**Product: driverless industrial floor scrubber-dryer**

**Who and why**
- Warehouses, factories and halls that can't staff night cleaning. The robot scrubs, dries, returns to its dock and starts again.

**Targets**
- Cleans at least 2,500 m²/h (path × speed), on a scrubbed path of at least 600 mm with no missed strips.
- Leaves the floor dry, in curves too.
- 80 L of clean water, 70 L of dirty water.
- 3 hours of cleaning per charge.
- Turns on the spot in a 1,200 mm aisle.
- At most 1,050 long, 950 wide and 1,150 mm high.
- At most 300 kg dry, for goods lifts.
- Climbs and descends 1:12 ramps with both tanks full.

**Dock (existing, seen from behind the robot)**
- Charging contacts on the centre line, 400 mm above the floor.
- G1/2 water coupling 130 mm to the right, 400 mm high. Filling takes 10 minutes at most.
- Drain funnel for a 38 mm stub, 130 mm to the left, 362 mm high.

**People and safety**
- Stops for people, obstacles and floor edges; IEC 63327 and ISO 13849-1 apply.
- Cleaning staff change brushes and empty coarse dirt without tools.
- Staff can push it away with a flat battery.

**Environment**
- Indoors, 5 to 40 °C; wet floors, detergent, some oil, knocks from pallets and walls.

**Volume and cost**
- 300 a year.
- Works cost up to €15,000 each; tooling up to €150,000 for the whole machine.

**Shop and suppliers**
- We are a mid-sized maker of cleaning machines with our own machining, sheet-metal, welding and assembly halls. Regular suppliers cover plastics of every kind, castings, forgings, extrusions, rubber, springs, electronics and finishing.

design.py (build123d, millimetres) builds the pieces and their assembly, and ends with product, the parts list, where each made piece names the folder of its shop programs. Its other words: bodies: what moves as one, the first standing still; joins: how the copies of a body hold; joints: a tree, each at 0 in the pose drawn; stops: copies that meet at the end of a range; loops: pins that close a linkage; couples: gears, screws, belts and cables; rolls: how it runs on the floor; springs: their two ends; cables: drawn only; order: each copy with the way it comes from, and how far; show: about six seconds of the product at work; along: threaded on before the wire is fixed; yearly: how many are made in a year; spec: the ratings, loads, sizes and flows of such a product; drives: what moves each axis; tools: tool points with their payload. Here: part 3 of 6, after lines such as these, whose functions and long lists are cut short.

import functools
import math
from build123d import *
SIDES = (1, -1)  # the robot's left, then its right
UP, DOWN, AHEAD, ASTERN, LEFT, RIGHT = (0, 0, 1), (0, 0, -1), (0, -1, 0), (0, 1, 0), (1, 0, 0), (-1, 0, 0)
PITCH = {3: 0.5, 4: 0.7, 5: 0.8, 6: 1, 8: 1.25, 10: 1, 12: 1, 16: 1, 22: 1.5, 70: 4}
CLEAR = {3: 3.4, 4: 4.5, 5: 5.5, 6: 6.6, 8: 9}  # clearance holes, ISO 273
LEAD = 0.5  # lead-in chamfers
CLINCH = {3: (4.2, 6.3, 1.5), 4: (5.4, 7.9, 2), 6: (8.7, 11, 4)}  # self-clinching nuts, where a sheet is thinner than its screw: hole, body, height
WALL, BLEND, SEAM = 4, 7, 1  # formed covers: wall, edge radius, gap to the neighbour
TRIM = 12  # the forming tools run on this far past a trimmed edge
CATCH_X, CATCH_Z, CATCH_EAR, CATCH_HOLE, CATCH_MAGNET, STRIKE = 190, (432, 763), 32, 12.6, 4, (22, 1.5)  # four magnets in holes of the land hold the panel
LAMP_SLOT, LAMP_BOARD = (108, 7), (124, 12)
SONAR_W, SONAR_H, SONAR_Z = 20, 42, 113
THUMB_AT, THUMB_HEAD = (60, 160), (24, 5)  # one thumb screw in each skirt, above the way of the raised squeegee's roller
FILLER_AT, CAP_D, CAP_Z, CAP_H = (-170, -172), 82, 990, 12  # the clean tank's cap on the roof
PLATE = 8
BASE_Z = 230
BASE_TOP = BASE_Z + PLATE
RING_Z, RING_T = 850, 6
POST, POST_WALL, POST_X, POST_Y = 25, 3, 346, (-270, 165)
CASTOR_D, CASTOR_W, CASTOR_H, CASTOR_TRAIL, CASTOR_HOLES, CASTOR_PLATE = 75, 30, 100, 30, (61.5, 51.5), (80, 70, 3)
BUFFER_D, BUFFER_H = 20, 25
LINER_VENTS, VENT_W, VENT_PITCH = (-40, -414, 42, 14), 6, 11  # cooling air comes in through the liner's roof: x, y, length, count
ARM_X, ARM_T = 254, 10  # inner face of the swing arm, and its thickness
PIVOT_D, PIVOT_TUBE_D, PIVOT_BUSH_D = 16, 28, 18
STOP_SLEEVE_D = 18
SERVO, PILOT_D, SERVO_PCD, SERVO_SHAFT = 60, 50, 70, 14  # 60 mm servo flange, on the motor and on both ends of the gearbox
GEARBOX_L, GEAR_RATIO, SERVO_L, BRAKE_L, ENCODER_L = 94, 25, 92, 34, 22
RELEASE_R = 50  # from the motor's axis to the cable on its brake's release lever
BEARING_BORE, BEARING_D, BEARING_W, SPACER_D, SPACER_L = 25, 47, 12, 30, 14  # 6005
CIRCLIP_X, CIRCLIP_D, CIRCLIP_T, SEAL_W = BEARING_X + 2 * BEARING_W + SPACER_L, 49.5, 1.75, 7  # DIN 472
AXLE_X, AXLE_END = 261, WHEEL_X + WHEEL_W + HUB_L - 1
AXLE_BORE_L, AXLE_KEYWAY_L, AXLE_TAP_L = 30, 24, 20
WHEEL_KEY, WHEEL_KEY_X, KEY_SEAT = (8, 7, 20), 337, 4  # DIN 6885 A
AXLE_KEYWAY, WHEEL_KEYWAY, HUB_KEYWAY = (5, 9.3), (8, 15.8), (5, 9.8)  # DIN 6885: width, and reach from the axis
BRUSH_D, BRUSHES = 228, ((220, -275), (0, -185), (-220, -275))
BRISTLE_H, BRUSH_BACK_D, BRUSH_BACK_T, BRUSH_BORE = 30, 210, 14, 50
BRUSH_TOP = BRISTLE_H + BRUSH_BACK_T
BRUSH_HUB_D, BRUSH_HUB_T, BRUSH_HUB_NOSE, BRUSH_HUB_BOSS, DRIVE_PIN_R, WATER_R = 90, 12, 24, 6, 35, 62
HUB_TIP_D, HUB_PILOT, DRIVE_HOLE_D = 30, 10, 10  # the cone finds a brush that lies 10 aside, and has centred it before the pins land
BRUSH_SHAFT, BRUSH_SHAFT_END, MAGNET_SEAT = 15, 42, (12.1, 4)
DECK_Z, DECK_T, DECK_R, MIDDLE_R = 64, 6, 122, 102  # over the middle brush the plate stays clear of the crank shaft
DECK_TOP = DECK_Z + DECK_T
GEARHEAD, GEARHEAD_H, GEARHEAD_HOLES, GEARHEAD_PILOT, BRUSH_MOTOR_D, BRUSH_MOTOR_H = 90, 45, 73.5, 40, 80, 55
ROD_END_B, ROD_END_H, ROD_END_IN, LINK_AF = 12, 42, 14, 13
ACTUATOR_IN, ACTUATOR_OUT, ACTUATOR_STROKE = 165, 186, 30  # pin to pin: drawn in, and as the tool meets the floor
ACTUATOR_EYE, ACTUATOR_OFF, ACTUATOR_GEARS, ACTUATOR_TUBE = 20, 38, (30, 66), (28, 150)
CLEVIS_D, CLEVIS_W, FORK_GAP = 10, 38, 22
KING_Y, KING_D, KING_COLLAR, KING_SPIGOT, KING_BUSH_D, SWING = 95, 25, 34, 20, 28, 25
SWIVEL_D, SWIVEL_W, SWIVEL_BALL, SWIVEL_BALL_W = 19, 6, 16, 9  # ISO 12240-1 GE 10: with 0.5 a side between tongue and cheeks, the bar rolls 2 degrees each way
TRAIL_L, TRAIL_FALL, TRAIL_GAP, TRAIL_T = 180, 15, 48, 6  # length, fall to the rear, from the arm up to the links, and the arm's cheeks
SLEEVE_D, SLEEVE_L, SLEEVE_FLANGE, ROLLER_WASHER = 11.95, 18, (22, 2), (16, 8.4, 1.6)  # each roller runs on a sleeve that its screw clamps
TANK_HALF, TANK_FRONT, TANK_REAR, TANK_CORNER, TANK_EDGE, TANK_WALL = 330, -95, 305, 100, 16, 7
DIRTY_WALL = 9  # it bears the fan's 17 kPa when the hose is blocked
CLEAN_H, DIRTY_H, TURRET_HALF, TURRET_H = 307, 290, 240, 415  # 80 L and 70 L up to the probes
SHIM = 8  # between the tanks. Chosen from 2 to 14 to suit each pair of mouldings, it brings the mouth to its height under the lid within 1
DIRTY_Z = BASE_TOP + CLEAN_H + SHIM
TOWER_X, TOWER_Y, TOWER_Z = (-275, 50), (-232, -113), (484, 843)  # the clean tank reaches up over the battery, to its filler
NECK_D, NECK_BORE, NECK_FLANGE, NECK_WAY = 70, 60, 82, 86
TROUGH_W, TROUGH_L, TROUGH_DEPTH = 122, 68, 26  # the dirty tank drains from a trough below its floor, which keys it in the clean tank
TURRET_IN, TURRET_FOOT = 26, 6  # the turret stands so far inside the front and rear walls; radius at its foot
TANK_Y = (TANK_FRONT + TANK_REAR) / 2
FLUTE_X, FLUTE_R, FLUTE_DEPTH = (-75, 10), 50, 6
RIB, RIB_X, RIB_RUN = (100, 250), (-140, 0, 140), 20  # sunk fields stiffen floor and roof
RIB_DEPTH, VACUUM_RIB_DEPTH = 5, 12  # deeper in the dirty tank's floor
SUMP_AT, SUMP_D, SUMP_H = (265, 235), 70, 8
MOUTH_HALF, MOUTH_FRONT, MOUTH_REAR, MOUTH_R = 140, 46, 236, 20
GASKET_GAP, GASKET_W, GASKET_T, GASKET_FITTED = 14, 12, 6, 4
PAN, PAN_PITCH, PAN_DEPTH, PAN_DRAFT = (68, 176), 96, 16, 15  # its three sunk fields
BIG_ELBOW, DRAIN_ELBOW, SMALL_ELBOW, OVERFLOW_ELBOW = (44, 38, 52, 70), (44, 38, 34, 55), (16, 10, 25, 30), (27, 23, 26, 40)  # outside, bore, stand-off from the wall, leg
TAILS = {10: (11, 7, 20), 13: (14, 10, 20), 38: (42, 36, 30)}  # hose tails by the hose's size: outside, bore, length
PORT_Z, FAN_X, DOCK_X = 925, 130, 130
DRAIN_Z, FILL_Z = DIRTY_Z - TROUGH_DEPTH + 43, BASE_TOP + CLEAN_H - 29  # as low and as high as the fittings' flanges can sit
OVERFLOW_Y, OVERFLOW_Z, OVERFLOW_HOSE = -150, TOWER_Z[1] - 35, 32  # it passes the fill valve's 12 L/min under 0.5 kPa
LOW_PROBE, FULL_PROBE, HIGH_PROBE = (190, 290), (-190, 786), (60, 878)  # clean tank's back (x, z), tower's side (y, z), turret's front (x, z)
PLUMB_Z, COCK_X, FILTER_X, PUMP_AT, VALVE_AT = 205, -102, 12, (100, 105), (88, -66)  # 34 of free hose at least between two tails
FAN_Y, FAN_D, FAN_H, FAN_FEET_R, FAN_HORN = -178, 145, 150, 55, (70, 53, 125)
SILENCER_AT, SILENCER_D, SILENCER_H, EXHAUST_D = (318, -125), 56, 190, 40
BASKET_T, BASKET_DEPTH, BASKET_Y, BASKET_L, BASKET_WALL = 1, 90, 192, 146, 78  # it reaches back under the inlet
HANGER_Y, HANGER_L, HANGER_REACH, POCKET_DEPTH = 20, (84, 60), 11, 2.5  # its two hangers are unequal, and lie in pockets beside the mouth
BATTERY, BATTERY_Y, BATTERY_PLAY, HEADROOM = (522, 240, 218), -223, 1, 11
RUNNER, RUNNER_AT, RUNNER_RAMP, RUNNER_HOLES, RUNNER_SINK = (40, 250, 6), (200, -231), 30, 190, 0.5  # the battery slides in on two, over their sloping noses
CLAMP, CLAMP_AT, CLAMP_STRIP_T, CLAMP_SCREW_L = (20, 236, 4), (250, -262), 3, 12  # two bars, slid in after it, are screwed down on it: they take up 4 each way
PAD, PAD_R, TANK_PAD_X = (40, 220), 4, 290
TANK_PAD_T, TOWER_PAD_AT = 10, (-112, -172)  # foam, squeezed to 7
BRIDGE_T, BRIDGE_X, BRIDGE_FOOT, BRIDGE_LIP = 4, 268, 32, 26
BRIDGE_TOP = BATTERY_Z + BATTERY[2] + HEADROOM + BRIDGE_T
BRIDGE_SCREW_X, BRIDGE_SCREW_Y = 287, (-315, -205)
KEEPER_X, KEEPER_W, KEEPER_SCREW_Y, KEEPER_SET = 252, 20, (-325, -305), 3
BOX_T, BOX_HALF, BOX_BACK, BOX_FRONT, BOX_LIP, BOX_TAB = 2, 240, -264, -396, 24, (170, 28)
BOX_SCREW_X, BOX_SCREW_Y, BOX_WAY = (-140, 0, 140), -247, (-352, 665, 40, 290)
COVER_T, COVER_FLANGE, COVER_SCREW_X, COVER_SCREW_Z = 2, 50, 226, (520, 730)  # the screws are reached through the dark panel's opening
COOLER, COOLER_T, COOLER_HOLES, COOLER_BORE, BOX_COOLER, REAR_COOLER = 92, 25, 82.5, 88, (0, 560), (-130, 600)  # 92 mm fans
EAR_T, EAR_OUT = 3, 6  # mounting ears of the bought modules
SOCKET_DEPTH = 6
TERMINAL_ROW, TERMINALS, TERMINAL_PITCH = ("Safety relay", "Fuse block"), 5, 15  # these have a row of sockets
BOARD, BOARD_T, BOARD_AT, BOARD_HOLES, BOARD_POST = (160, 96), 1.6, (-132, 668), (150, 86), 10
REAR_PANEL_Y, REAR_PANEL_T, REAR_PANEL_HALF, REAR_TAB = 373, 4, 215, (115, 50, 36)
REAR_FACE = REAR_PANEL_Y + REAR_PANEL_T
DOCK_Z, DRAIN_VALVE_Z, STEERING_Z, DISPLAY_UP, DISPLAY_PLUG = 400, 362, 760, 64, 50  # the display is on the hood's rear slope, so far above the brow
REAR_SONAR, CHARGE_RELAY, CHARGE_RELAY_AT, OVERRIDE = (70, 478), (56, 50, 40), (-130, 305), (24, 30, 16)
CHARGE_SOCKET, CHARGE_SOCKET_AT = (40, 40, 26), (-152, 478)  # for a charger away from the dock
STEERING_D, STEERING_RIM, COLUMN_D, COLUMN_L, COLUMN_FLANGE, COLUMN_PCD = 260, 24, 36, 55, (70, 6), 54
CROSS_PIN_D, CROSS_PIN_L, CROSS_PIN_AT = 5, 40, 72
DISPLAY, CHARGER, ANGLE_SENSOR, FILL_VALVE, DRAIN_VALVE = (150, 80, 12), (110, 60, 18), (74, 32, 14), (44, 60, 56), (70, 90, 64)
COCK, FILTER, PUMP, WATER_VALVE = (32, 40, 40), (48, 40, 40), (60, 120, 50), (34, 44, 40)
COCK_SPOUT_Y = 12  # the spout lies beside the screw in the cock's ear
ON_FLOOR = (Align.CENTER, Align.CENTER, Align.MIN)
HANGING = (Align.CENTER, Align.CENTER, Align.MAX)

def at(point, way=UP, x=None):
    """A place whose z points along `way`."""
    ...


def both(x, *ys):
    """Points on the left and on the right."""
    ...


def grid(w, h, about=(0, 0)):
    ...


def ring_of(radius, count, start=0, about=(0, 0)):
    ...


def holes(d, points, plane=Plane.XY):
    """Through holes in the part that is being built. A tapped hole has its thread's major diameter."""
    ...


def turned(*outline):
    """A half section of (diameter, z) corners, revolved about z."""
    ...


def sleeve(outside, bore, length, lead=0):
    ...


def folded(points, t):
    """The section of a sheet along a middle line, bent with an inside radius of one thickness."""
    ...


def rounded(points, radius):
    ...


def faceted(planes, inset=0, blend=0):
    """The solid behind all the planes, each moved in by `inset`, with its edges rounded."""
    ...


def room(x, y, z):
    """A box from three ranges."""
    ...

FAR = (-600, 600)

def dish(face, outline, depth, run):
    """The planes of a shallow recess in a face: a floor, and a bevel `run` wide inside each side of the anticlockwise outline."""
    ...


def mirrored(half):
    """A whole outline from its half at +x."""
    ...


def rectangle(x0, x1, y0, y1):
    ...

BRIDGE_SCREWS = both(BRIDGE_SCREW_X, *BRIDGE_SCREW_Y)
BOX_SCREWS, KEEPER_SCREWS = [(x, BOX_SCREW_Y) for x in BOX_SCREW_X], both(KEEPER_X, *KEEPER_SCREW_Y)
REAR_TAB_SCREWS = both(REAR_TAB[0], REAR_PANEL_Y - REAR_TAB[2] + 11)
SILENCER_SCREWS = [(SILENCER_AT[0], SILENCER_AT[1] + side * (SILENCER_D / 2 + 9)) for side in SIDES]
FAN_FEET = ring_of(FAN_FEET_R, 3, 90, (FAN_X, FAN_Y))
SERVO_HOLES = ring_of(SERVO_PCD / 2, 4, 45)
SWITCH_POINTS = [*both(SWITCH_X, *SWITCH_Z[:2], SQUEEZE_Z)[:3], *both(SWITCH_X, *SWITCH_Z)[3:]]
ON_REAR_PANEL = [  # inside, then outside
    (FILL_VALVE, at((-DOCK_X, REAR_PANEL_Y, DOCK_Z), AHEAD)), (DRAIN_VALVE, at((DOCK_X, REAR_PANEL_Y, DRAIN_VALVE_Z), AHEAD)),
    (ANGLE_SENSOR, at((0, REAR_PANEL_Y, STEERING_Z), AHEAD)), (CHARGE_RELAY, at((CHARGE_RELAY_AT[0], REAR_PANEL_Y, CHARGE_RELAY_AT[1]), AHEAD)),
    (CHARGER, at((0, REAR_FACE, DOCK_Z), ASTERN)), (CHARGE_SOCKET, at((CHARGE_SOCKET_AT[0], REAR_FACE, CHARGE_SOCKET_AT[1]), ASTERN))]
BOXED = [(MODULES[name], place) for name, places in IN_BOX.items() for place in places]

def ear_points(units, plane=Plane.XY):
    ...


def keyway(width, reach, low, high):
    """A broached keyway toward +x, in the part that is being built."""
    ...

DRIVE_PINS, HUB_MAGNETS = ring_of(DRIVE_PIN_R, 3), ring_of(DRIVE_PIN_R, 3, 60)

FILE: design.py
# ================================================================ tanks
def tank_block(height, inset, *fluted):
    """A block with a rounded foot, and two flutes in each of the walls at these y."""
    with BuildPart() as block:
        with BuildSketch(Plane.XY.offset(inset)) as plan:
            with Locations((0, TANK_Y)):
                RectangleRounded(2 * (TANK_HALF - inset), TANK_REAR - TANK_FRONT - 2 * inset, TANK_CORNER - inset)
            with Locations(*((x, y + math.copysign(FLUTE_R - FLUTE_DEPTH, y)) for x in FLUTE_X for y in fluted)):
                Circle(FLUTE_R + inset, mode=Mode.SUBTRACT)
            fillet(plan.vertices().filter_by(lambda v: abs(v.X) < TANK_HALF - TANK_CORNER - 1), 30 - inset)
        extrude(amount=height - 2 * inset)
        fillet(block.edges().group_by(Axis.Z)[0], TANK_EDGE - inset)
    return block.part


def ribs(z, way, depth, inset):
    """Three sunk fields in a floor or a roof."""
    field = rectangle(-RIB[0] / 2, RIB[0] / 2, -RIB[1] / 2, RIB[1] / 2)
    faces = [Plane(at((x, TANK_Y, z), way)) for x in RIB_X]
    return [faceted([*dish(face, field, depth, RIB_RUN), face.offset(TANK_EDGE + 2)], -inset, TANK_EDGE / 2 + inset) for face in faces]


def trough(z):
    """The planes round a trough under a face at z."""
    outline = rectangle(DOCK_X - TROUGH_W / 2, DOCK_X + TROUGH_W / 2, TANK_REAR - TROUGH_L, TANK_REAR + 2 * TROUGH_L)
    return [*dish(Plane.XY.offset(z), outline, TROUGH_DEPTH, TROUGH_DEPTH), Plane.XY.offset(z + 2 * TANK_EDGE + 2)]


def sump(inset):
    """A shallow cone under z = 0, which locates the clean tank in the base."""
    r, floor = SUMP_D / 2 - inset * math.tan(math.pi / 8), inset - SUMP_H
    return turned((0, floor), (2 * (r - SUMP_H), floor), (2 * (r + 1), 1 + inset), (0, 1 + inset))


def tower(inset):
    """It stands on a shelf that is level with the clean tank's roof."""
    (x0, x1), (y0, y1), (z0, z1) = ((low + inset, high - inset) for low, high in (TOWER_X, TOWER_Y, [z - BASE_TOP for z in TOWER_Z]))
    with BuildPart() as block:
        with BuildSketch(Plane.YZ.offset(x0)) as side:
            Polygon((y0, z0), (0, z0), (0, CLEAN_H - inset), (y1, CLEAN_H - inset), (y1, z1), (y0, z1), align=None)
            fillet(side.vertices().sort_by_distance((y1, CLEAN_H))[0], TURRET_FOOT + inset)
        extrude(amount=x1 - x0)
        front, floor = block.faces().sort_by(Axis.Y)[0], block.faces().sort_by(Axis.Z)[0]
        fillet(front.edges().filter_by(Axis.Z) + floor.edges().filter_by(lambda edge: edge.center().Y < -1), TANK_EDGE - inset)
    return block.part


def roof_edges(solid, above):
    """The sharp edges between a tank's walls and all that looks up, over a height."""
    found = []
    for edge in solid.edges().filter_by(lambda edge: edge.center().Z > above):
        normals = [face.normal_at(edge @ 0.5) for face in solid.faces() if any(edge.is_same(other) for other in face.edges())]
        if len(normals) == 2 and abs(normals[0].dot(normals[1])) < 0.1:
            found.append(edge)
    return found


@functools.cache
def clean_tank_body(inset):
    with BuildPart() as tank:
        add(tank_block(CLEAN_H, inset, TANK_REAR))
        add(tower(inset))
        fillet(tank.edges(Select.NEW).filter_by(lambda edge: edge.center().Z < CLEAN_H - inset - 1), TURRET_FOOT + inset)
        add(faceted(trough(CLEAN_H), -inset, TANK_EDGE + inset), mode=Mode.SUBTRACT)
        fillet(roof_edges(tank.part, CLEAN_H - 2 * TROUGH_DEPTH), TANK_EDGE - inset)
        add(ribs(0, DOWN, RIB_DEPTH, inset) + ribs(CLEAN_H, UP, RIB_DEPTH, inset), mode=Mode.SUBTRACT)
        with Locations(*both(*SUMP_AT)):
            add(sump(inset))
    return tank.part


@functools.cache
def dirty_tank_body(inset):
    with BuildPart() as tank:
        add(tank_block(DIRTY_H, inset, TANK_FRONT, TANK_REAR))
        fillet(tank.edges().group_by(Axis.Z)[-1], TANK_EDGE - inset)
        add(ribs(0, DOWN, VACUUM_RIB_DEPTH, inset) + ribs(DIRTY_H, UP, RIB_DEPTH, inset), mode=Mode.SUBTRACT)
        with Locations((0, TANK_Y, DIRTY_H - 2 * TANK_EDGE)):  # turret, through the top ring
            add(turret(inset))
        add(faceted([*trough(0), Plane((0, TANK_REAR, 0), z_dir=ASTERN)], inset, TANK_EDGE - inset))
    return tank.part


def turret(inset):
    """It starts on a plinth inside the tank, whose top is level with the tank's."""
    with BuildPart() as block:
        for step, height in ((inset, TURRET_H - DIRTY_H), (-TURRET_FOOT - 1, 0)):
            with BuildSketch():
                RectangleRounded(2 * (TURRET_HALF - step), TANK_REAR - TANK_FRONT - 2 * (TURRET_IN + step), TANK_CORNER - TANK_EDGE - step)
            extrude(amount=height + 2 * TANK_EDGE - inset)
        fillet(block.faces().filter_by(Plane.XY).sort_by(Axis.Z)[1].inner_wires()[0].edges(), TURRET_FOOT + inset)
        fillet(block.edges().group_by(Axis.Z)[-1], TANK_EDGE - inset)
    return block.part


def mouth(margin=0):
    """The opening in the top of the dirty tank."""
    with BuildSketch() as opening:
        with Locations((0, (MOUTH_FRONT + MOUTH_REAR) / 2)):
            RectangleRounded(2 * (MOUTH_HALF + margin), MOUTH_REAR - MOUTH_FRONT + 2 * margin, MOUTH_R + margin)
    return opening.sketch


def port(d, place):
    with Locations(place):
        Cylinder(d / 2, 4 * TANK_WALL, mode=Mode.SUBTRACT)


def pockets():
    """The basket's hangers lie in these, so that it neither slides nor seats the wrong way round."""
    with BuildSketch() as seats:
        for side, length in zip(SIDES, HANGER_L):
            with Locations((side * MOUTH_HALF, BASKET_Y + HANGER_Y - length / 2)):
                RectangleRounded(2 * HANGER_REACH + 5, length + 2, 2.5)
    return seats.sketch


CLEAN_PORTS = [at((-DOCK_X, TANK_REAR, FILL_Z), ASTERN, DOWN), at((-SUMP_AT[0], SUMP_AT[1], BASE_TOP - SUMP_H), DOWN)]  # fill, outlet
OVERFLOW_PORT = at((TOWER_X[0], OVERFLOW_Y, OVERFLOW_Z), RIGHT, DOWN)
DIRTY_PORTS = [at((0, TANK_REAR - TURRET_IN, PORT_Z), ASTERN, DOWN), at((FAN_X, TANK_FRONT + TURRET_IN, PORT_Z), AHEAD, DOWN), at((DOCK_X, TANK_REAR, DRAIN_Z), ASTERN, DOWN)]  # inlet, fan, drain
PROBE_PORTS = [at((LOW_PROBE[0], TANK_REAR, LOW_PROBE[1]), ASTERN), at((TOWER_X[0], *FULL_PROBE), RIGHT), at((HIGH_PROBE[0], TANK_FRONT + TURRET_IN, HIGH_PROBE[1]), AHEAD)]
FILLER = Pos(*FILLER_AT, TOWER_Z[1])


def filler_hole():
    with BuildSketch() as hole:
        with Locations(FILLER_AT):
            Circle(NECK_D / 2)
    return hole.sketch


def make_clean_tank():
    with BuildPart() as tank:
        add(clean_tank_body(0))
        add(clean_tank_body(TANK_WALL), mode=Mode.SUBTRACT)
        for place in CLEAN_PORTS + PROBE_PORTS[:2]:
            port(SMALL_ELBOW[0], Pos(0, 0, -BASE_TOP) * place)
        port(OVERFLOW_ELBOW[0], Pos(0, 0, -BASE_TOP) * OVERFLOW_PORT)
        port(NECK_D, Pos(0, 0, -BASE_TOP) * FILLER)
    return tank.part


def make_dirty_tank():
    with BuildPart() as tank:
        add(dirty_tank_body(0))
        add(dirty_tank_body(DIRTY_WALL), mode=Mode.SUBTRACT)
        for place in DIRTY_PORTS:
            port(BIG_ELBOW[0], Pos(0, 0, -DIRTY_Z) * place)
        port(SMALL_ELBOW[0], Pos(0, 0, -DIRTY_Z) * PROBE_PORTS[2])
        for opening, depth in ((mouth(), 2 * DIRTY_WALL), (pockets(), POCKET_DEPTH)):
            with BuildSketch(Plane.XY.offset(TURRET_H)):
                add(opening)
            extrude(amount=-depth, mode=Mode.SUBTRACT)
    return tank.part


@functools.cache
def sealing_skin(grown):
    """All that lies above the sealing lid's upper face, at z = 0."""
    with BuildPart() as skin:
        with BuildSketch():
            add(mouth(GASKET_GAP + GASKET_W + 2 * TRIM))
        extrude(amount=2 * TRIM)
        with BuildSketch():
            with Locations((0, (MOUTH_FRONT + MOUTH_REAR) / 2)), GridLocations(PAN_PITCH, 0, 3, 1):
                RectangleRounded(*PAN, MOUTH_R)
        extrude(amount=-PAN_DEPTH, taper=PAN_DRAFT)
        fillet(skin.edges().group_by(Axis.Z)[0], WALL)
        fillet([edge for rim in skin.faces().filter_by(Plane.XY).sort_by(Axis.Z)[-2].inner_wires() for edge in rim.edges()], 2 * WALL)
        if grown:
            offset(amount=grown, kind=Kind.ARC)
    return skin.part


def make_sealing_lid():
    """It lifts out by its ribs. The vacuum draws it onto the tank's rim with up to 1.3 kN, none of which reaches the tank lid or the hood."""
    with BuildPart() as lid:
        add(sealing_skin(WALL))
        add(sealing_skin(0), mode=Mode.SUBTRACT)
        with BuildSketch():
            add(mouth(GASKET_GAP + GASKET_W))
        extrude(amount=-2 * PAN_DEPTH, mode=Mode.INTERSECT)
    return lid.part


def make_lid_gasket():
    """Soft EPDM foam, 5 kPa at the third by which it is squeezed: 60 N in all. One seals the sealing lid; with the other, the tank lid holds that down."""
    with BuildPart() as gasket:
        with BuildSketch():
            add(mouth(GASKET_GAP + GASKET_W))
            add(mouth(GASKET_GAP), mode=Mode.SUBTRACT)
        extrude(amount=GASKET_T)
    return gasket.part


def make_debris_basket():
    """Hangs in the tank's mouth, with a low lip under the inlet."""
    t, half, floor = BASKET_T, MOUTH_HALF - 2.5, -BASKET_DEPTH
    with BuildPart() as basket:
        with BuildSketch(Plane.XZ):
            add(folded(mirrored([(half, floor + BASKET_WALL), (half, floor)]), t))
        extrude(amount=BASKET_L / 2, both=True)
        for side, length in zip(SIDES, HANGER_L):
            with BuildSketch(Plane.XZ.offset(-HANGER_Y)):
                add(folded([(side * (MOUTH_HALF + HANGER_REACH), t / 2), (side * half, t / 2), (side * half, floor + BASKET_WALL)], t))
            extrude(amount=length)
        for side, height in ((-1, BASKET_WALL), (1, 20)):
            with BuildSketch(Plane.YZ):
                y = side * (BASKET_L / 2 + 1.5 * t)
                add(folded([(side * (BASKET_L / 2 - t), floor), (y, floor), (y, floor + height)], t))
            extrude(amount=half - 3, both=True)
        with BuildSketch():
            with GridLocations(12, 0, 20, 1):
                SlotOverall(BASKET_L - 20, 3, rotation=90)
        extrude(amount=-2 * BASKET_DEPTH, mode=Mode.SUBTRACT)
    return basket.part


def pad(t):
    with BuildPart() as strip:
        with BuildSketch():
            RectangleRounded(*PAD, PAD_R)
        extrude(amount=t)
    return strip.part


def make_tank_shim():
    return pad(SHIM)


def make_tank_pad():
    return pad(TANK_PAD_T)


# ================================================================ sheet metal round the electrics
def make_battery_bridge():
    """Carries the control box and the fan. The battery slides in under it from the front, up to its lip."""
    t, top, foot = BRIDGE_T, BRIDGE_TOP - BRIDGE_T / 2, BASE_TOP + BRIDGE_T / 2
    lip = BATTERY[1] / 2 + BATTERY_PLAY + t / 2
    with BuildPart() as bridge:
        with BuildSketch(Plane.XZ.offset(-BATTERY_Y)):
            add(folded(mirrored([(BRIDGE_X + BRIDGE_FOOT, foot), (BRIDGE_X, foot), (BRIDGE_X, top)]), t))
        extrude(amount=lip - 1.5 * t, both=True)
        with BuildSketch(Plane.YZ):
            add(folded([(BATTERY_Y + lip, top - BRIDGE_LIP), (BATTERY_Y + lip, top), (BATTERY_Y, top)], t))
        extrude(amount=BRIDGE_X - 4 * t, both=True)
        add(room(FAR, (BRIDGE_SCREW_Y[1] + 20, 0), (0, BASE_TOP + 4 * t)), mode=Mode.SUBTRACT)  # the feet end ahead of the silencer
        holes(CLEAR[6], BRIDGE_SCREWS + FAN_FEET)
        holes(4, BOX_SCREWS + KEEPER_SCREWS)
        holes(5, both(*CLAMP_AT))
    return bridge.part


def make_battery_runner():
    w, length, t = RUNNER
    with BuildPart() as runner:
        with BuildSketch(Plane.YZ):
            Polygon((-length / 2, 0), (length / 2, 0), (length / 2, t), (t / math.tan(math.radians(RUNNER_RAMP)) - length / 2, t), align=None)
        extrude(amount=w / 2, both=True)
        with Locations(*((0, side * RUNNER_HOLES / 2, t) for side in SIDES)):
            CounterSinkHole(CLEAR[4] / 2, SUNK_HEAD[4] / 2 + RUNNER_SINK, counter_sink_angle=90)
    return runner.part


def clamp_bar(t):
    with BuildPart() as bar:
        with BuildSketch():
            RectangleRounded(*CLAMP[:2], PAD_R)
        extrude(amount=t)
    return bar.part


def make_battery_clamp():
    return clamp_bar(CLAMP[2])


def make_clamp_strip():
    return clamp_bar(CLAMP_STRIP_T)

def make_battery_keeper():
    t = BRIDGE_T
    y, z = BATTERY_Y - BATTERY[1] / 2 - BATTERY_PLAY - t / 2, BRIDGE_TOP + t / 2
    with BuildPart() as keeper:
        with BuildSketch(Plane.YZ):
            add(folded([(y, z - BRIDGE_LIP - 2 * t), (y, z), (KEEPER_SCREW_Y[1] + KEEPER_SET + 10, z)], t))
        extrude(amount=KEEPER_W / 2, both=True)
        with BuildSketch(Plane.XY.offset(BRIDGE_TOP)):  # it is set to the battery's depth
            with Locations(*((0, y) for y in KEEPER_SCREW_Y)):
                SlotCenterToCenter(2 * KEEPER_SET, CLEAR[4], rotation=90)
        extrude(amount=t, mode=Mode.SUBTRACT)
    return keeper.part


BOX_NUTS = [*(at((*p, RING_Z - BOX_T), DOWN) for p in BOX_SCREWS), *(at((x, BOX_BACK + BOX_T, z), ASTERN) for x, z in ear_points(BOXED, Plane.XZ)),
            *(at((x, BOX_FRONT + BOX_T, z), ASTERN) for x, z in both(COVER_SCREW_X, *COVER_SCREW_Z))]


def make_control_box():
    t = BOX_T
    x, back, front = BOX_HALF - t / 2, BOX_BACK + t / 2, BOX_FRONT + t / 2
    y, z, w, h = BOX_WAY
    with BuildPart() as box:
        with BuildSketch(Plane.XY.offset(BRIDGE_TOP + 2 * t)):
            add(folded(mirrored([(BOX_HALF - BOX_LIP, front), (x, front), (x, back)]), t))
        extrude(amount=RING_Z - BRIDGE_TOP - 4 * t)
        with BuildSketch(Plane.YZ):
            add(folded([(back + BOX_TAB[1], BRIDGE_TOP + t / 2), (back, BRIDGE_TOP + t / 2), (back, RING_Z - t / 2), (back + BOX_TAB[1], RING_Z - t / 2)], t))
        extrude(amount=BOX_TAB[0], both=True)
        with BuildSketch(Plane.YZ):  # cable ways
            with Locations((y, z)):
                SlotOverall(h, w, rotation=90)
        extrude(amount=BOX_HALF, both=True, mode=Mode.SUBTRACT)
        with Locations(*((*p, BRIDGE_TOP) for p in BOX_SCREWS)):
            Cylinder(CLEAR[4] / 2, 4 * t, mode=Mode.SUBTRACT)
        with Locations(*BOX_NUTS):
            Cylinder(CLINCH[4][0] / 2, 4 * t, mode=Mode.SUBTRACT)
        holes(CLINCH[3][0], grid(*BOARD_HOLES, BOARD_AT), Plane.XZ)
    return box.part


def grille(about):
    """Slots over a fan, and the holes for its screws."""
    with BuildSketch() as slots:
        for k in range(-3, 4):
            x = k * VENT_PITCH
            with Locations((about[0] + x, about[1])):
                SlotOverall(round(2 * math.sqrt((COOLER_BORE / 2) ** 2 - x**2)), VENT_W, rotation=90)
        with Locations(*grid(COOLER_HOLES, COOLER_HOLES, about)):
            Circle(CLEAR[4] / 2)
    return slots.sketch


def make_control_box_cover():
    t = COVER_T
    y, low = BOX_FRONT - t / 2, BRIDGE_TOP + 0.5 + t / 2
    with BuildPart() as cover:
        with BuildSketch(Plane.YZ):
            add(folded([(BOX_FRONT + COVER_FLANGE, low), (y, low), (y, RING_Z - 2 * t)], t))
        extrude(amount=BOX_HALF, both=True)
        holes(CLEAR[4], both(COVER_SCREW_X, *COVER_SCREW_Z), Plane.XZ)
        with BuildSketch(Plane.XZ.offset(-BOX_FRONT)):
            add(grille(BOX_COOLER))
        extrude(amount=t, mode=Mode.SUBTRACT)
    return cover.part


COLUMN_HOLES = ring_of(COLUMN_PCD / 2, 4, 45)


def make_rear_panel():
    t = REAR_PANEL_T
    y, (tab_x, tab_w, tab_l) = REAR_PANEL_Y + t / 2, REAR_TAB
    low, high = BASE_TOP + t / 2, RING_Z - t / 2
    with BuildPart() as panel:
        with BuildSketch(Plane.XZ.offset(-REAR_PANEL_Y)):
            add(rounded(rectangle(-REAR_PANEL_HALF, REAR_PANEL_HALF, BASE_TOP + 2 * t, RING_Z - 2 * t), 8))
        extrude(amount=-t)
        for side in SIDES:
            with BuildSketch(Plane.YZ.offset(side * tab_x)):
                add(folded([(REAR_PANEL_Y - tab_l, low), (y, low), (y, high), (REAR_PANEL_Y - tab_l, high)], t))
            extrude(amount=tab_w / 2, both=True)
        holes(CLINCH[6][0], REAR_TAB_SCREWS)
        holes(4, ear_points(ON_REAR_PANEL, Plane.XZ) + [(x, STEERING_Z + z) for x, z in COLUMN_HOLES], Plane.XZ)
        holes(22.3, SWITCH_POINTS, Plane.XZ)  # 22 mm panel switches
        holes(26, [(0, STEERING_Z), (-DOCK_X, DOCK_Z)], Plane.XZ)
        holes(40, [(DOCK_X, DRAIN_VALVE_Z)], Plane.XZ)
        holes(18, [*both(CHARGER[0] / 4, DOCK_Z), CHARGE_SOCKET_AT, (DOCK_X + OVERRIDE[0], DRAIN_VALVE_Z + OVERRIDE[1])], Plane.XZ)
        with BuildSketch(Plane.XZ.offset(-REAR_FACE)):
            add(grille(REAR_COOLER))
            with Locations(*both(*REAR_SONAR)):
                SlotOverall(SONAR_H + SEAM, SONAR_W + SEAM, rotation=90)
        extrude(amount=t, mode=Mode.SUBTRACT)
    return panel.part


def make_steering_column():
    d, t = COLUMN_FLANGE
    with BuildPart() as column:
        add(turned((PIVOT_BUSH_D + 2 * LEAD, 0), (d, 0), (d, t), (COLUMN_D, t), (COLUMN_D, COLUMN_L - 1), (COLUMN_D - 2, COLUMN_L), (PIVOT_BUSH_D + 2 * LEAD, COLUMN_L), (PIVOT_BUSH_D, COLUMN_L - LEAD), (PIVOT_BUSH_D, LEAD)))
        holes(CLEAR[4], COLUMN_HOLES)
    return column.part


STEERING_HEAD, STEERING_END, ANGLE_MAGNET_SEAT = (-5.2, -1.2), 88, (6.1, 3)


def make_steering_shaft():
    """Its head carries the magnet that the angle sensor reads."""
    d, (tip, neck), (seat, deep) = PIVOT_D - 0.05, STEERING_HEAD, ANGLE_MAGNET_SEAT
    with BuildPart() as shaft:
        add(turned((0, tip + deep), (seat, tip + deep), (seat, tip), (22, tip), (22, neck), (d, neck), (d, STEERING_END - 1), (d - 2, STEERING_END), (0, STEERING_END)))
        holes(CROSS_PIN_D, [(0, CROSS_PIN_AT)], Plane.YZ)
    return shaft.part


def make_controller_board():
    with BuildPart() as board:
        with BuildSketch():
            RectangleRounded(*BOARD, 3)
        extrude(amount=BOARD_T)
        holes(3.2, grid(*BOARD_HOLES))
    return board.part


def make_lamp_board():
    with BuildPart() as board:
        with BuildSketch():
            RectangleRounded(*LAMP_BOARD, 2)
        extrude(amount=BOARD_T)
    return board.part


# ================================================================ standard parts
CAP_HEAD = {3: 5.5, 4: 7, 5: 8.5, 6: 10, 8: 13}
BUTTON_HEAD = {4: (7.6, 2.2), 5: (9.5, 2.75), 6: (10.5, 3.3)}
SUNK_HEAD = {4: 8.96}
NUT_H = {"ISO4032": 6.8, "ISO4035": 4, "ISO7040": 6.8}
BUSH_10, BUSH_16, BUSH_25 = (10, 12, 9, 18), (PIVOT_D, PIVOT_BUSH_D, 12, 24), (KING_D, KING_BUSH_D, 16.5, 35)  # bore, outside, length, flange
E_CLIP = {8: (16, 1), 12: (23, 1.3)}


def hexagon(af, low, high, mode=Mode.ADD):
    """A hexagonal prism about z, in the part that is being built."""
    with BuildSketch(Plane.XY.offset(low)) as section:
        RegularPolygon(af / 2, 6, major_radius=False)
    extrude(Plane.XY.offset(low) * section.sketch_local, amount=high - low, mode=mode)


def rod(d, low, high, about=(0, 0), mode=Mode.ADD):
    """A cylinder along z, in the part that is being built."""
    with Locations((*about, low)):
        Cylinder(d / 2, high - low, align=ON_FLOOR, mode=mode)


def block(w, h, low, high, radius=3, about=(0, 0), mode=Mode.ADD):
    """A block with rounded upright edges, in the part that is being built."""
    with BuildSketch() as section:
        RectangleRounded(w, h, radius)
    extrude(Pos(*about, low) * section.sketch, amount=high - low, mode=mode)


def shank(d, length):
    return (0, -length), (d - PITCH[d], -length), (d, PITCH[d] / 2 - length), (d, 0)


@functools.cache
def standard(designation):
    """A screw, nut, clip, pin or magnet by its designation."""
    kind, size = designation.split()
    d, length = ([int(n) for n in size.lstrip("M").split("x")] + [0])[:2]
    with BuildPart() as part:
        if kind == "ISO4762":
            add(turned(*shank(d, length), (CAP_HEAD[d], 0), (CAP_HEAD[d], 0.9 * d), (CAP_HEAD[d] - 0.2 * d, d), (0, d)))
            hexagon(0.8 * d, d / 2, d, Mode.SUBTRACT)
        elif kind == "ISO7380":
            head, h = BUTTON_HEAD[d]
            add(turned(*shank(d, length), (head, 0), (head, 0.15 * h), (0.9 * head, 0.4 * h), (0.8 * d, h), (0, h)))
            hexagon(0.6 * d, 0.4 * h, h, Mode.SUBTRACT)
        elif kind == "ISO10642":
            add(turned(*shank(d, length)[:3], (d, (d - SUNK_HEAD[d]) / 2), (SUNK_HEAD[d], 0), (0, 0)))
            hexagon(0.6 * d, -0.4 * d, 0, Mode.SUBTRACT)
        elif kind in NUT_H:
            hexagon(13, 0, NUT_H[kind])
            if kind == "ISO7040":
                rod(12, NUT_H[kind], 9.2)
            holes(d, [(0, 0)])
        elif kind == "DIN6799":
            add(sleeve(E_CLIP[d][0], d, E_CLIP[d][1]))
            Box(2 * d, 0.8 * d, d, align=(Align.MIN, Align.CENTER, Align.CENTER), mode=Mode.SUBTRACT)
        else:
            edge = d / 10 if kind == "ISO2338" else 0.2
            add(turned((0, 0), (d - 2 * edge, 0), (d, edge), (d, length - edge), (d - 2 * edge, length), (0, length)))
    return part.part


@functools.cache
def shoulder_screw(length):  # ISO 7379, 10 mm shoulder, M8
    with BuildPart() as screw:
        add(turned(*shank(8, 13)[:3], (8, -2.8), (6.25, -2.8), (6.25, 0), (9.98, 0), (9.98, length), (16, length), (16, length + 6.4), (14.8, length + 7), (0, length + 7)))
        hexagon(5, length + 2.8, length + 7, Mode.SUBTRACT)
    return screw.part


@functools.cache
def flanged_bush(bore, outside, length, flange):
    t = (outside - bore) / 2
    return turned((bore, t - length), (outside - t, t - length), (outside, 1.5 * t - length), (outside, 0), (flange, 0), (flange, t), (bore, t))


@functools.cache
def standoff(d, af, length, stud):
    with BuildPart() as post:
        hexagon(af, 0, length)
        rod(d, -stud, 0)
        rod(d, length - 2 * d, length, mode=Mode.SUBTRACT)
    return post.part


@functools.cache
def clinch_nut(d):
    hole, body, h = CLINCH[d]
    return turned((d, -0.9), (hole, -0.9), (hole, 0), (body, 0), (body, h), (d, h))


def make_cross_pin():  # ISO 8752
    with BuildPart() as pin:
        Cylinder(CROSS_PIN_D / 2, CROSS_PIN_L, align=HANGING)
        chamfer(pin.edges().filter_by(GeomType.CIRCLE), 1, 0.5)
        holes(CROSS_PIN_D - 2, [(0, 0)])
        Box(0.6, CROSS_PIN_D, CROSS_PIN_L, align=(Align.CENTER, Align.MAX, Align.MAX), mode=Mode.SUBTRACT)
    return pin.part


def make_hinge_washer():  # ISO 7089 M4
    return sleeve(9, 4.3, 0.8)


def make_roller_washer():  # ISO 7089 M8
    return sleeve(*ROLLER_WASHER)


def make_large_washer():  # ISO 7093 M6
    return sleeve(18, 6.4, 1.6)


def make_bearing_inner():
    return sleeve(32, BEARING_BORE, BEARING_W)


def make_bearing_outer():
    return sleeve(BEARING_D, 32.4, BEARING_W)


def make_circlip():
    with BuildPart() as clip:
        add(sleeve(CIRCLIP_D, BEARING_D - 6, CIRCLIP_T))
        Box(CIRCLIP_D, 10, 2 * SEAL_W, align=(Align.MIN, Align.CENTER, Align.CENTER), mode=Mode.SUBTRACT)
    return clip.part


def make_shaft_seal():
    return turned((BEARING_D + 0.2, 0), (BEARING_D + 0.2, SEAL_W), (SPACER_D + 2, SEAL_W), (SPACER_D - 0.4, 2), (SPACER_D + 2, 0.5), (SPACER_D + 5, 0.5), (SPACER_D + 5, SEAL_W - 2), (BEARING_D - 4, SEAL_W - 2), (BEARING_D - 4, 0))


def make_wheel_key():
    w, h, length = WHEEL_KEY
    with BuildPart() as key:
        with BuildSketch(Plane.YZ):
            SlotOverall(length, w, rotation=90)
        extrude(amount=h)
    return key.part


def make_stop_sleeve():
    return sleeve(STOP_SLEEVE_D, 9.8, 9.5)


def make_rod_end():
    with BuildPart() as eye:
        Cylinder(12, 9, rotation=(90, 0, 0))
        rod(8, -ROD_END_H, -10)
        Sphere(8, mode=Mode.SUBTRACT)
    return eye.part


def make_rod_end_ball():
    with BuildPart() as ball:
        Sphere(7.94, rotation=(90, 0, 0))
        Box(20, ROD_END_B, 20, mode=Mode.INTERSECT)
        holes(8, [(0, 0)], Plane.XZ)
    return ball.part


def make_pitch_link():
    """A turnbuckle between a right-hand and a left-hand rod end, with their lock nuts. Turning both links by a flat moves the blade's tips 1.7."""
    end = ROD_END_H - ROD_END_IN
    with BuildPart() as link:
        hexagon(LINK_AF, end, TRAIL_L - end)
        with Locations(FLIP, Pos(0, 0, TRAIL_L)):
            add([make_rod_end(), Location((0, 0, -end), (0, 0, 30)) * standard("ISO4035 M8")])
    return link.part


@functools.cache
def make_rubber_buffer():
    with BuildPart() as buffer:
        rod(BUFFER_D, 0, BUFFER_H)
        rod(6, BUFFER_H, BUFFER_H + PLATE)
        rod(6, 0, 9, mode=Mode.SUBTRACT)
    return buffer.part


def grommet(width, length, t):
    """A rubber edging for a slot in a plate `t` thick."""
    with BuildPart() as edging:
        for z, high, grow in ((0, t, 0), (-1.5, 1.5, 4), (t, 1.5, 4)):
            with BuildSketch(Plane.XY.offset(z)):
                SlotOverall(length + grow, width + grow)
                SlotOverall(length - 3, width - 3, mode=Mode.SUBTRACT)
            extrude(amount=high)
    return edging.part


def round_grommet(d, t, bore):
    """For a hole in a wall `t` thick."""
    return turned((bore, -1.5), (d + 4, -1.5), (d + 4, 0), (d, 0), (d, t), (d + 4, t), (d + 4, t + 1.5), (bore, t + 1.5))


def make_thumb_screw():  # DIN 653
    d, h = THUMB_HEAD
    with BuildPart() as screw:
        add(turned(*shank(6, 12), (d - 2 * LEAD, 0), (d, LEAD), (d, h - LEAD), (d - 2 * LEAD, h), (0, h)))
        with PolarLocations(d / 2, 36):
            Box(0.8, 0.8, 2 * h, rotation=(0, 0, 45), mode=Mode.SUBTRACT)
    return screw.part


def make_strike():
    with BuildPart() as disc:
        rod(STRIKE[0], 0, STRIKE[1])
    return disc.part


def make_swivel_ring():
    with BuildPart() as ring:
        Cylinder(SWIVEL_D / 2, SWIVEL_W)
        Sphere(SWIVEL_BALL / 2, mode=Mode.SUBTRACT)
    return ring.part


def make_swivel_ball():
    with BuildPart() as ball:
        Sphere(SWIVEL_BALL / 2 - 0.06)
        Box(SWIVEL_D, SWIVEL_D, SWIVEL_BALL_W, mode=Mode.INTERSECT)
        holes(CLEVIS_D, [(0, 0)])
    return ball.part


def make_tube_insert():
    with BuildPart() as insert:
        block(POST - 2 * POST_WALL, POST - 2 * POST_WALL, -20, 0, POST_WALL)
        holes(8, [(0, 0)])
    return insert.part


def make_star_knob():  # DIN 6336
    with BuildPart() as knob:
        with BuildSketch(Plane.XY.offset(13)) as star:
            Circle(20)
            with PolarLocations(22.4, 7):
                Circle(6, mode=Mode.SUBTRACT)
            fillet(star.vertices(), 2.4)
        extrude(amount=13)
        with Locations((0, 0, -10)):
            Sphere(36, mode=Mode.INTERSECT)
        rod(14, 0, 13)
        rod(8, -16, 0)
    return knob.part


# ================================================================ bought units
def shaft_key(d, low, high):
    """A 5 mm parallel key that stands 2 out of a shaft, toward +x."""
    with Locations((0, 0, low)):
        Box(d / 2 + 2, 5, high - low, align=(Align.MIN, Align.CENTER, Align.MIN))


def servo_body(low, high):
    """The square body, with a channel along each corner for the flange's screws."""
    block(SERVO, SERVO, low, high, 5)
    for corner in grid(SERVO, SERVO):
        block(23, 23, low, high, 6, corner, Mode.SUBTRACT)


def socket(place):
    """A keyed socket, sunk in the part that is being built."""
    with Locations(place):
        Box(16, 10, 2 * SOCKET_DEPTH, mode=Mode.SUBTRACT)
        with Locations((0, 5)):
            Box(3, 3, 2 * SOCKET_DEPTH, mode=Mode.SUBTRACT)


SERVO_X, SERVO_FLANGE, SERVO_STUB, SERVO_PLUG = ARM_X - GEARBOX_L, 8, 30, -75


def make_servo_case():
    with BuildPart() as case:
        servo_body(-SERVO_L, -SERVO_FLANGE)
        block(SERVO, SERVO, -SERVO_FLANGE, 0, 5)
        rod(PILOT_D - 0.04, 0, 3)
        rod(32, SERVO_FLANGE - SERVO_L, -SERVO_FLANGE, mode=Mode.SUBTRACT)
        holes(SERVO_SHAFT + 0.06, [(0, 0)])
        holes(CLEAR[5], SERVO_HOLES)
        socket(at((SERVO / 2, 0, SERVO_PLUG), (1, 0, 0)))
    return case.part


def make_servo_rotor():
    with BuildPart() as rotor:
        rod(SERVO_SHAFT, -SERVO_L - BRAKE_L, SERVO_STUB)
        rod(31, SERVO_FLANGE - SERVO_L + 0.2, -SERVO_FLANGE - 0.2)
        shaft_key(SERVO_SHAFT, 6, SERVO_STUB - 2)
    return rotor.part


def make_servo_brake():
    """Toward +x it has its release lever, the stop for the Bowden cable's sheath, and the wire between them."""
    low, reach = -SERVO_L - BRAKE_L, RELEASE_R + 8 - SERVO / 2
    with BuildPart() as brake:
        servo_body(low, -SERVO_L)
        holes(SERVO_SHAFT + 0.06, [(0, 0)])
        for z in (low + 4, -SERVO_L - 4):
            block(reach + 6, 12, z, z + 4, about=((SERVO + reach - 6) / 2, 0))
        rod(2, low + 4, -SERVO_L, (RELEASE_R, 0))
    return brake.part


def make_servo_encoder():
    top = -SERVO_L - BRAKE_L
    with BuildPart() as encoder:
        servo_body(top - ENCODER_L, top)
        rod(SERVO_SHAFT + 2, top - 2, top, mode=Mode.SUBTRACT)
        socket(at((SERVO / 2, 0, top - ENCODER_L / 2), (1, 0, 0)))
    return encoder.part


GEAR_BORE, GEAR_SPLIT, GEAR_TAP, GEAR_STUB = 36, 60, 14, 31


def make_gearbox_case():
    with BuildPart() as case:
        rod(SERVO - 2, 0, GEARBOX_L)
        for low in (0, GEARBOX_L - GEAR_TAP - 3):
            block(SERVO, SERVO, low, low + GEAR_TAP + 3, 5)
        rod(PILOT_D - 0.04, GEARBOX_L, GEARBOX_L + 3)
        rod(PILOT_D, 0, 3.5, mode=Mode.SUBTRACT)
        rod(GEAR_BORE, 0, GEARBOX_L, mode=Mode.SUBTRACT)
        holes(SERVO_SHAFT + 6.06, [(0, 0)])
        for point in SERVO_HOLES:
            for low in (0, GEARBOX_L - GEAR_TAP):
                rod(5, low, low + GEAR_TAP, point, Mode.SUBTRACT)
    return case.part


def make_gearbox_input():
    with BuildPart() as hub:
        rod(GEAR_BORE - 0.06, 4, GEAR_SPLIT)
        rod(SERVO_SHAFT, 0, SERVO_STUB + 1, mode=Mode.SUBTRACT)
        keyway(*AXLE_KEYWAY, 0, SERVO_STUB)
    return hub.part


def make_gearbox_output():
    with BuildPart() as shaft:
        rod(GEAR_BORE - 0.06, GEAR_SPLIT + 0.1, GEARBOX_L - 0.05)
        rod(SERVO_SHAFT + 6, GEAR_SPLIT + 1, GEARBOX_L + 4)
        rod(SERVO_SHAFT, GEARBOX_L, GEARBOX_L + GEAR_STUB)
        shaft_key(SERVO_SHAFT, AXLE_X - SERVO_X + 1, AXLE_X - SERVO_X + AXLE_KEYWAY_L - 1)
    return shaft.part


RACE_D, RACE_Z, CROWN_Z, FORK_IN, CASTOR_AXLE = 56, 90, 82, CASTOR_W / 2 + 2, 10


def make_castor_plate():
    w, h, t = CASTOR_PLATE
    with BuildPart() as plate:
        block(w, h, CASTOR_H - t, CASTOR_H, 8)
        rod(RACE_D, RACE_Z, CASTOR_H - t)
        rod(14, CROWN_Z - 0.1, RACE_Z)
        rod(20, CROWN_Z - 3, CROWN_Z - 0.1)
        holes(CLEAR[8], grid(*CASTOR_HOLES))
    return plate.part


def make_castor_fork():
    axle = (CASTOR_TRAIL, CASTOR_D / 2)
    with BuildPart() as fork:
        with BuildSketch(Plane.YZ):
            Polygon((-18, CROWN_Z + 4), (-18, CROWN_Z - 4), (axle[0] - 9, axle[1] - 8), (axle[0] + 12, axle[1]), (22, CROWN_Z + 4), align=None)
            with Locations(axle):
                Circle(13)
        extrude(amount=FORK_IN + 3, both=True)
        Box(2 * FORK_IN, 2 * CASTOR_H, 2 * CROWN_Z, mode=Mode.SUBTRACT)
        rod(RACE_D, CROWN_Z, RACE_Z)
        rod(14.1, CROWN_Z, RACE_Z, mode=Mode.SUBTRACT)
        with Locations(at((0, *axle), (1, 0, 0))):
            Cylinder(CASTOR_AXLE / 2, 2 * FORK_IN + 8)
    return fork.part


def make_castor_wheel():
    with BuildPart() as wheel:
        Cylinder(CASTOR_D / 2, CASTOR_W)
        fillet(wheel.edges().filter_by(GeomType.CIRCLE), 5)
        Cylinder(11, 2 * FORK_IN - 0.4)
        holes(CASTOR_AXLE + 0.1, [(0, 0)])
    return wheel.part


BRUSH_MOTOR_PLUG = GEARHEAD_H + BRUSH_MOTOR_H / 2


def make_gearmotor_case():
    with BuildPart() as case:
        block(GEARHEAD, GEARHEAD, 0, GEARHEAD_H, 8)
        rod(BRUSH_MOTOR_D, GEARHEAD_H, GEARHEAD_H + BRUSH_MOTOR_H)
        fillet(case.edges().group_by(Axis.Z)[-1], 5)
        rod(GEARHEAD_PILOT, -DECK_T, 0)
        rod(BRUSH_SHAFT + 0.06, -DECK_T, GEARHEAD_H / 2, mode=Mode.SUBTRACT)
        rod(BRUSH_MOTOR_D - 20, GEARHEAD_H / 2, GEARHEAD_H, mode=Mode.SUBTRACT)
        for point in grid(GEARHEAD_HOLES, GEARHEAD_HOLES):
            rod(6, 0, 15, point, Mode.SUBTRACT)
        socket(at((0, BRUSH_MOTOR_D / 2, BRUSH_MOTOR_PLUG), ASTERN))
    return case.part


def make_gearmotor_shaft():
    end = BRUSH_SHAFT_END - DECK_TOP
    with BuildPart() as shaft:
        rod(BRUSH_SHAFT, end, GEARHEAD_H / 2 + 1)
        rod(BRUSH_MOTOR_D - 21, GEARHEAD_H / 2 + 0.1, GEARHEAD_H - 0.1)
        rod(BRUSH_SHAFT + 5, BRUSH_TOP + BRUSH_HUB_T + BRUSH_HUB_BOSS - DECK_TOP, -DECK_T - 0.5)  # the hub seats on this collar
        shaft_key(BRUSH_SHAFT, end + 2, end + 18)
        rod(6, end, end + 18, mode=Mode.SUBTRACT)
    return shaft.part


CATCH_RING = (2 * DRIVE_PIN_R + 18, BRUSH_BORE + 4, 1.5)


def make_brush_back():
    with BuildPart() as back:
        add(turned((BRUSH_BORE, BRISTLE_H), (BRUSH_BACK_D, BRISTLE_H), (BRUSH_BACK_D, BRUSH_TOP - 4), (BRUSH_BACK_D - 8, BRUSH_TOP), (2 * WATER_R + 24, BRUSH_TOP), (2 * WATER_R + 8, BRUSH_TOP - 6),
                   (2 * WATER_R - 8, BRUSH_TOP - 6), (2 * WATER_R - 24, BRUSH_TOP), (BRUSH_BORE, BRUSH_TOP)))
        with Locations((0, 0, BRUSH_TOP - CATCH_RING[2])):
            add(sleeve(*CATCH_RING), mode=Mode.SUBTRACT)
        holes(DRIVE_HOLE_D, DRIVE_PINS)
        holes(7, ring_of(WATER_R, 12))  # water runs from the gutter to the bristles
    return back.part


def make_catch_ring():
    with BuildPart() as ring:
        with Locations((0, 0, BRUSH_TOP - CATCH_RING[2])):
            add(sleeve(*CATCH_RING))
        holes(DRIVE_HOLE_D, DRIVE_PINS)
    return ring.part


def make_bristles():
    with BuildPart() as bristles:
        add(turned((2 * WATER_R + 10, 0), (BRUSH_D, 0), (BRUSH_BACK_D - 6, BRISTLE_H), (2 * WATER_R + 10, BRISTLE_H)))
        with PolarLocations(BRUSH_D / 2, 30):  # between the rows of tufts
            Box(BRUSH_D / 2, 4, BRISTLE_H - 4, align=ON_FLOOR, mode=Mode.SUBTRACT)
    return bristles.part


NOZZLE_H = 20


def make_nozzle():
    with BuildPart() as nozzle:
        hexagon(14, 0, 5)
        rod(10, -7, 0)
        rod(7, 5, NOZZLE_H)
        holes(4, [(0, 0)])
    return nozzle.part


def make_actuator_case():
    (near, far), (tube, reach), r = ACTUATOR_GEARS, ACTUATOR_TUBE, ACTUATOR_EYE / 2
    with BuildPart() as case:
        with BuildSketch(Plane.YZ):
            with Locations((0, near / 2)):
                SlotCenterToCenter(near, ACTUATOR_EYE, rotation=90)
        extrude(amount=r, both=True)
        block(ACTUATOR_OFF + 40, 40, near, far, 16, (ACTUATOR_OFF / 2, 0))
        rod(tube, far, reach)
        rod(36, far, reach - 20, (ACTUATOR_OFF, 0))
        rod(ACTUATOR_EYE + 0.1, far, reach, mode=Mode.SUBTRACT)
        holes(CLEVIS_D + 0.05, [(0, 0)], Plane.YZ)
        socket(at((ACTUATOR_OFF, 0, near), DOWN))
    return case.part


def make_actuator_ram():
    with BuildPart() as ram:
        rod(ACTUATOR_EYE, ACTUATOR_GEARS[1] + ACTUATOR_OUT - ACTUATOR_IN, ACTUATOR_OUT + ACTUATOR_EYE / 2)
        holes(CLEVIS_D + 0.05, [(0, ACTUATOR_OUT)], Plane.YZ)
    return ram.part


def elbow(outside, bore, off, leg):
    """A spin-weld tank fitting: spigot, flange, and a hose tail along +x."""
    with BuildPart() as fitting:
        for d, mode in ((outside, Mode.ADD), (bore, Mode.SUBTRACT)):
            if mode == Mode.ADD:
                rod(outside + 10, 0, 3)
            rod(d, -TANK_WALL, off + d / 2, mode=mode)
            with Locations(at((0, 0, off), (1, 0, 0))):
                Cylinder(d / 2 - 1, leg, align=ON_FLOOR, mode=mode)
    return fitting.part


def make_level_sensor():
    d = SMALL_ELBOW[0]
    return turned((0, -40), (d - 4, -40), (d - 4, -TANK_WALL - 2), (d, -TANK_WALL), (d, 0), (d + 10, 0), (d + 10, 4), (d, 4), (d, 12), (0, 12))


CAP_THREAD = (CAP_Z - TOWER_Z[1], CAP_Z + CAP_H - 3 - TOWER_Z[1])


def make_filler_neck():
    top = CAP_THREAD[1]
    return turned((NECK_BORE, -TANK_WALL), (NECK_D, -TANK_WALL), (NECK_D, 0), (NECK_FLANGE, 0), (NECK_FLANGE, 3), (NECK_D, 3), (NECK_D, top), (NECK_BORE, top))


def make_filler_cap():
    low, seat = CAP_THREAD
    with BuildPart() as cap:
        add(turned((NECK_D, low), (CAP_D, low), (CAP_D, low + CAP_H - 2), (CAP_D - 4, low + CAP_H), (0, low + CAP_H), (0, seat), (NECK_D, seat)))
        with Locations((0, 0, low)), PolarLocations(CAP_D / 2 + 3, 12):
            Cylinder(5, CAP_H, align=ON_FLOOR, mode=Mode.SUBTRACT)
        holes(3, [(0, 0)])  # vent
    return cap.part


FLOAT_OFF, FLOAT_CAGE, BALL_D, BALL_SEAT_D, BALL_SEAT, BALL_REST = 45, 62, 52, 36, 22, 80  # the last two lie so far under the port's axis
BALL_RISE = BALL_REST - BALL_SEAT - math.sqrt(BALL_D**2 - BALL_SEAT_D**2) / 2
IN_CAGE = at((0, 0, -FLOAT_OFF), LEFT)  # z points down


def make_float_cage():
    """An open cage under a round seat. The ball shuts the way to the fan with the water 10 above the probe, and 20 below the port."""
    d, bore, floor = FLOAT_CAGE, BIG_ELBOW[1], BALL_REST + BALL_D / 2
    with BuildPart() as cage:
        with Locations(IN_CAGE):
            add(turned((0, -d / 2 + 4), (d, -d / 2 + 4), (d, floor + 3), (0, floor + 3), (0, floor), (d - 6, floor), (d - 6, BALL_SEAT), (BALL_SEAT_D, BALL_SEAT),
                       (BALL_SEAT_D, BALL_SEAT - 2), (d - 6, BALL_SEAT - 2), (d - 6, -d / 2 + 7), (0, -d / 2 + 7)))
        with Locations(IN_CAGE * Pos(0, 0, BALL_SEAT + 2)), PolarLocations(d / 2, 4):
            Box(d / 2, d / 2 + 2, floor - BALL_SEAT - 4, align=ON_FLOOR, mode=Mode.SUBTRACT)
        rod(bore, d / 2 - 10 - FLOAT_OFF, 20)
        rod(bore - 4, -FLOAT_OFF, 20, mode=Mode.SUBTRACT)
    return cage.part


def make_float_ball():
    with BuildPart() as ball:
        with Locations(IN_CAGE * Pos(0, 0, BALL_REST)):
            Sphere(BALL_D / 2)
    return ball.part


def make_cooling_fan():
    with BuildPart() as fan:
        block(COOLER, COOLER, 0, COOLER_T, 5)
        holes(COOLER_BORE, [(0, 0)])
        holes(4, grid(COOLER_HOLES, COOLER_HOLES))
        rod(37, 0, COOLER_T - 2)
        with PolarLocations(0, 2, angular_range=180):  # struts
            Box(COOLER - 2, 4, 3, align=ON_FLOOR)
        with Locations((0, 0, COOLER_T / 2 + 1)), PolarLocations(30, 7):
            Box(25, 22, 1.5, rotation=(40, 0, 0))
    return fan.part


def make_vacuum_fan():
    """A bypass fan: the motor below has its own cooling air."""
    reach, y, z = FAN_HORN
    with BuildPart() as fan:
        add(turned((0, 0), (2 * FAN_FEET_R + 20, 0), (2 * FAN_FEET_R + 20, 10), (92, 10), (92, 80), (FAN_D - 10, 80), (FAN_D, 85), (FAN_D, FAN_H - 5), (FAN_D - 10, FAN_H),
                   (BIG_ELBOW[1], FAN_H), (BIG_ELBOW[1], FAN_H + 20), (BIG_ELBOW[1] - 4, FAN_H + 20), (BIG_ELBOW[1] - 4, FAN_H - 10), (0, FAN_H - 10)))
        with Locations(at((0, y, z), (1, 0, 0))):
            Cylinder(18, reach, align=ON_FLOOR)
            Cylinder(16, reach, align=ON_FLOOR, mode=Mode.SUBTRACT)
        with Locations((0, 0, 64)), PolarLocations(46, 10):  # cooling slots
            Box(8, 10, 20, mode=Mode.SUBTRACT)
        for point in ring_of(FAN_FEET_R, 3, 90):
            rod(6, 0, 10, point, Mode.SUBTRACT)
        socket(at((46, 0, 30), (1, 0, 0)))
    return fan.part


def make_silencer():
    with BuildPart() as silencer:
        block(20, SILENCER_D + 34, 0, EAR_T, 6)
        add(turned((0, 0), (SILENCER_D, 0), (SILENCER_D, SILENCER_H - 10), (36, SILENCER_H), (36, SILENCER_H + 20), (0, SILENCER_H + 20)))
        holes(32, [(0, 0)])
        holes(CLEAR[6], [(0, y - SILENCER_AT[1]) for x, y in SILENCER_SCREWS])
    return silencer.part


BATTERY_POLE_X, BATTERY_POLE_Z, BATTERY_PLUG_X = 200, (160, 120), -200
HANDLE_X, HANDLE_Z, HANDLE_HOLE, HANDLE_T = 80, 170, (100, 30), 12


def make_battery():
    w, d, h = BATTERY
    with BuildPart() as battery:
        for point in both(HANDLE_X, -d / 2):  # two handles, by which it is drawn out
            block(HANDLE_HOLE[0] + 2 * HANDLE_T, 2 * (HANDLE_HOLE[1] + HANDLE_T), HANDLE_Z, HANDLE_Z + HANDLE_T, 18, point)
            block(HANDLE_HOLE[0], 2 * HANDLE_HOLE[1], HANDLE_Z, HANDLE_Z + HANDLE_T, 6, point, Mode.SUBTRACT)
        block(w, d, 0, h, 8)
        with Locations(*(at((BATTERY_POLE_X, -d / 2, z), AHEAD) for z in BATTERY_POLE_Z)):
            Cylinder(11, 12, align=ON_FLOOR)
        socket(at((BATTERY_PLUG_X, -d / 2, BATTERY_POLE_Z[0]), AHEAD))
    return battery.part


def plug_place(size, side=None):
    """Where a module has its socket: on top, or half way up the side that looks that way."""
    w, h, depth = size[:3]
    return at((side[0] * w / 2, side[1] * h / 2, depth / 2), side, (side[1], -side[0], 0)) if side else Pos(0, 0, depth)


@functools.cache
def module(w, h, depth, fins=False, port=None, hollow=0, way=None, side=None, wired=True):
    """A bought unit in a case with two ears, and a socket. `port` is the diameter and length of a stub that passes through the panel under it,
    and `way` a water way: its height over the ears' face, and for each of its tails the way it points and the hose's size."""
    with BuildPart() as case:
        block(w, h, 0, depth)
        block(w + 4 * EAR_OUT, min(h, 16), 0, EAR_T)
        holes(CLEAR[4], both(w / 2 + EAR_OUT, 0))
        if wired:
            socket(plug_place((w, h, depth), side))
        if fins:
            with Locations((0, h / 2 - 14, depth), (0, 14 - h / 2, depth)), GridLocations(7, 0, int(w / 7) - 1, 1):
                Box(3.5, 28, 16, mode=Mode.SUBTRACT)
        if port:
            rod(port[0], -port[1], 0)
        for k, mode in enumerate((Mode.ADD, Mode.SUBTRACT)):
            for end, hose in way[1:] if way else ():
                with Locations(at((0, 0, way[0]), end)):
                    Cylinder(TAILS[hose][k] / 2, (w if end[0] else h) / 2 + TAILS[hose][2], align=ON_FLOOR, mode=mode)
        if port:
            rod(port[0] - 4, -port[1], way[0], mode=Mode.SUBTRACT)
        if hollow:
            rod(hollow, 0, 4, mode=Mode.SUBTRACT)
    return case.part


def terminal_module(w, h, depth):
    with BuildPart() as case:
        add(module(w, h, depth, wired=False))
        for k in range(TERMINALS):
            socket(Pos(0, (k - TERMINALS // 2) * TERMINAL_PITCH, depth))
    return case.part


PLUMB_DROP = BASE_Z - PLUMB_Z


def make_drain_cock():
    """Its lever sends the clean water to the strainer, shuts it off, or lets it out to the rear."""
    depth = COCK[2]
    with BuildPart() as cock:
        add(module(*COCK, way=(PLUMB_DROP, (AHEAD, 13), (ASTERN, 13)), wired=False))
        with Locations(at((0, COCK_SPOUT_Y, PLUMB_DROP), LEFT)):
            for d, mode in zip(TAILS[10], (Mode.ADD, Mode.SUBTRACT)):
                Cylinder(d / 2, COCK[0] / 2 + TAILS[10][2], align=ON_FLOOR, mode=mode)
        rod(14, depth, depth + 6)
        block(14, 42, depth + 6, depth + 10, about=(0, -14))
    return cock.part
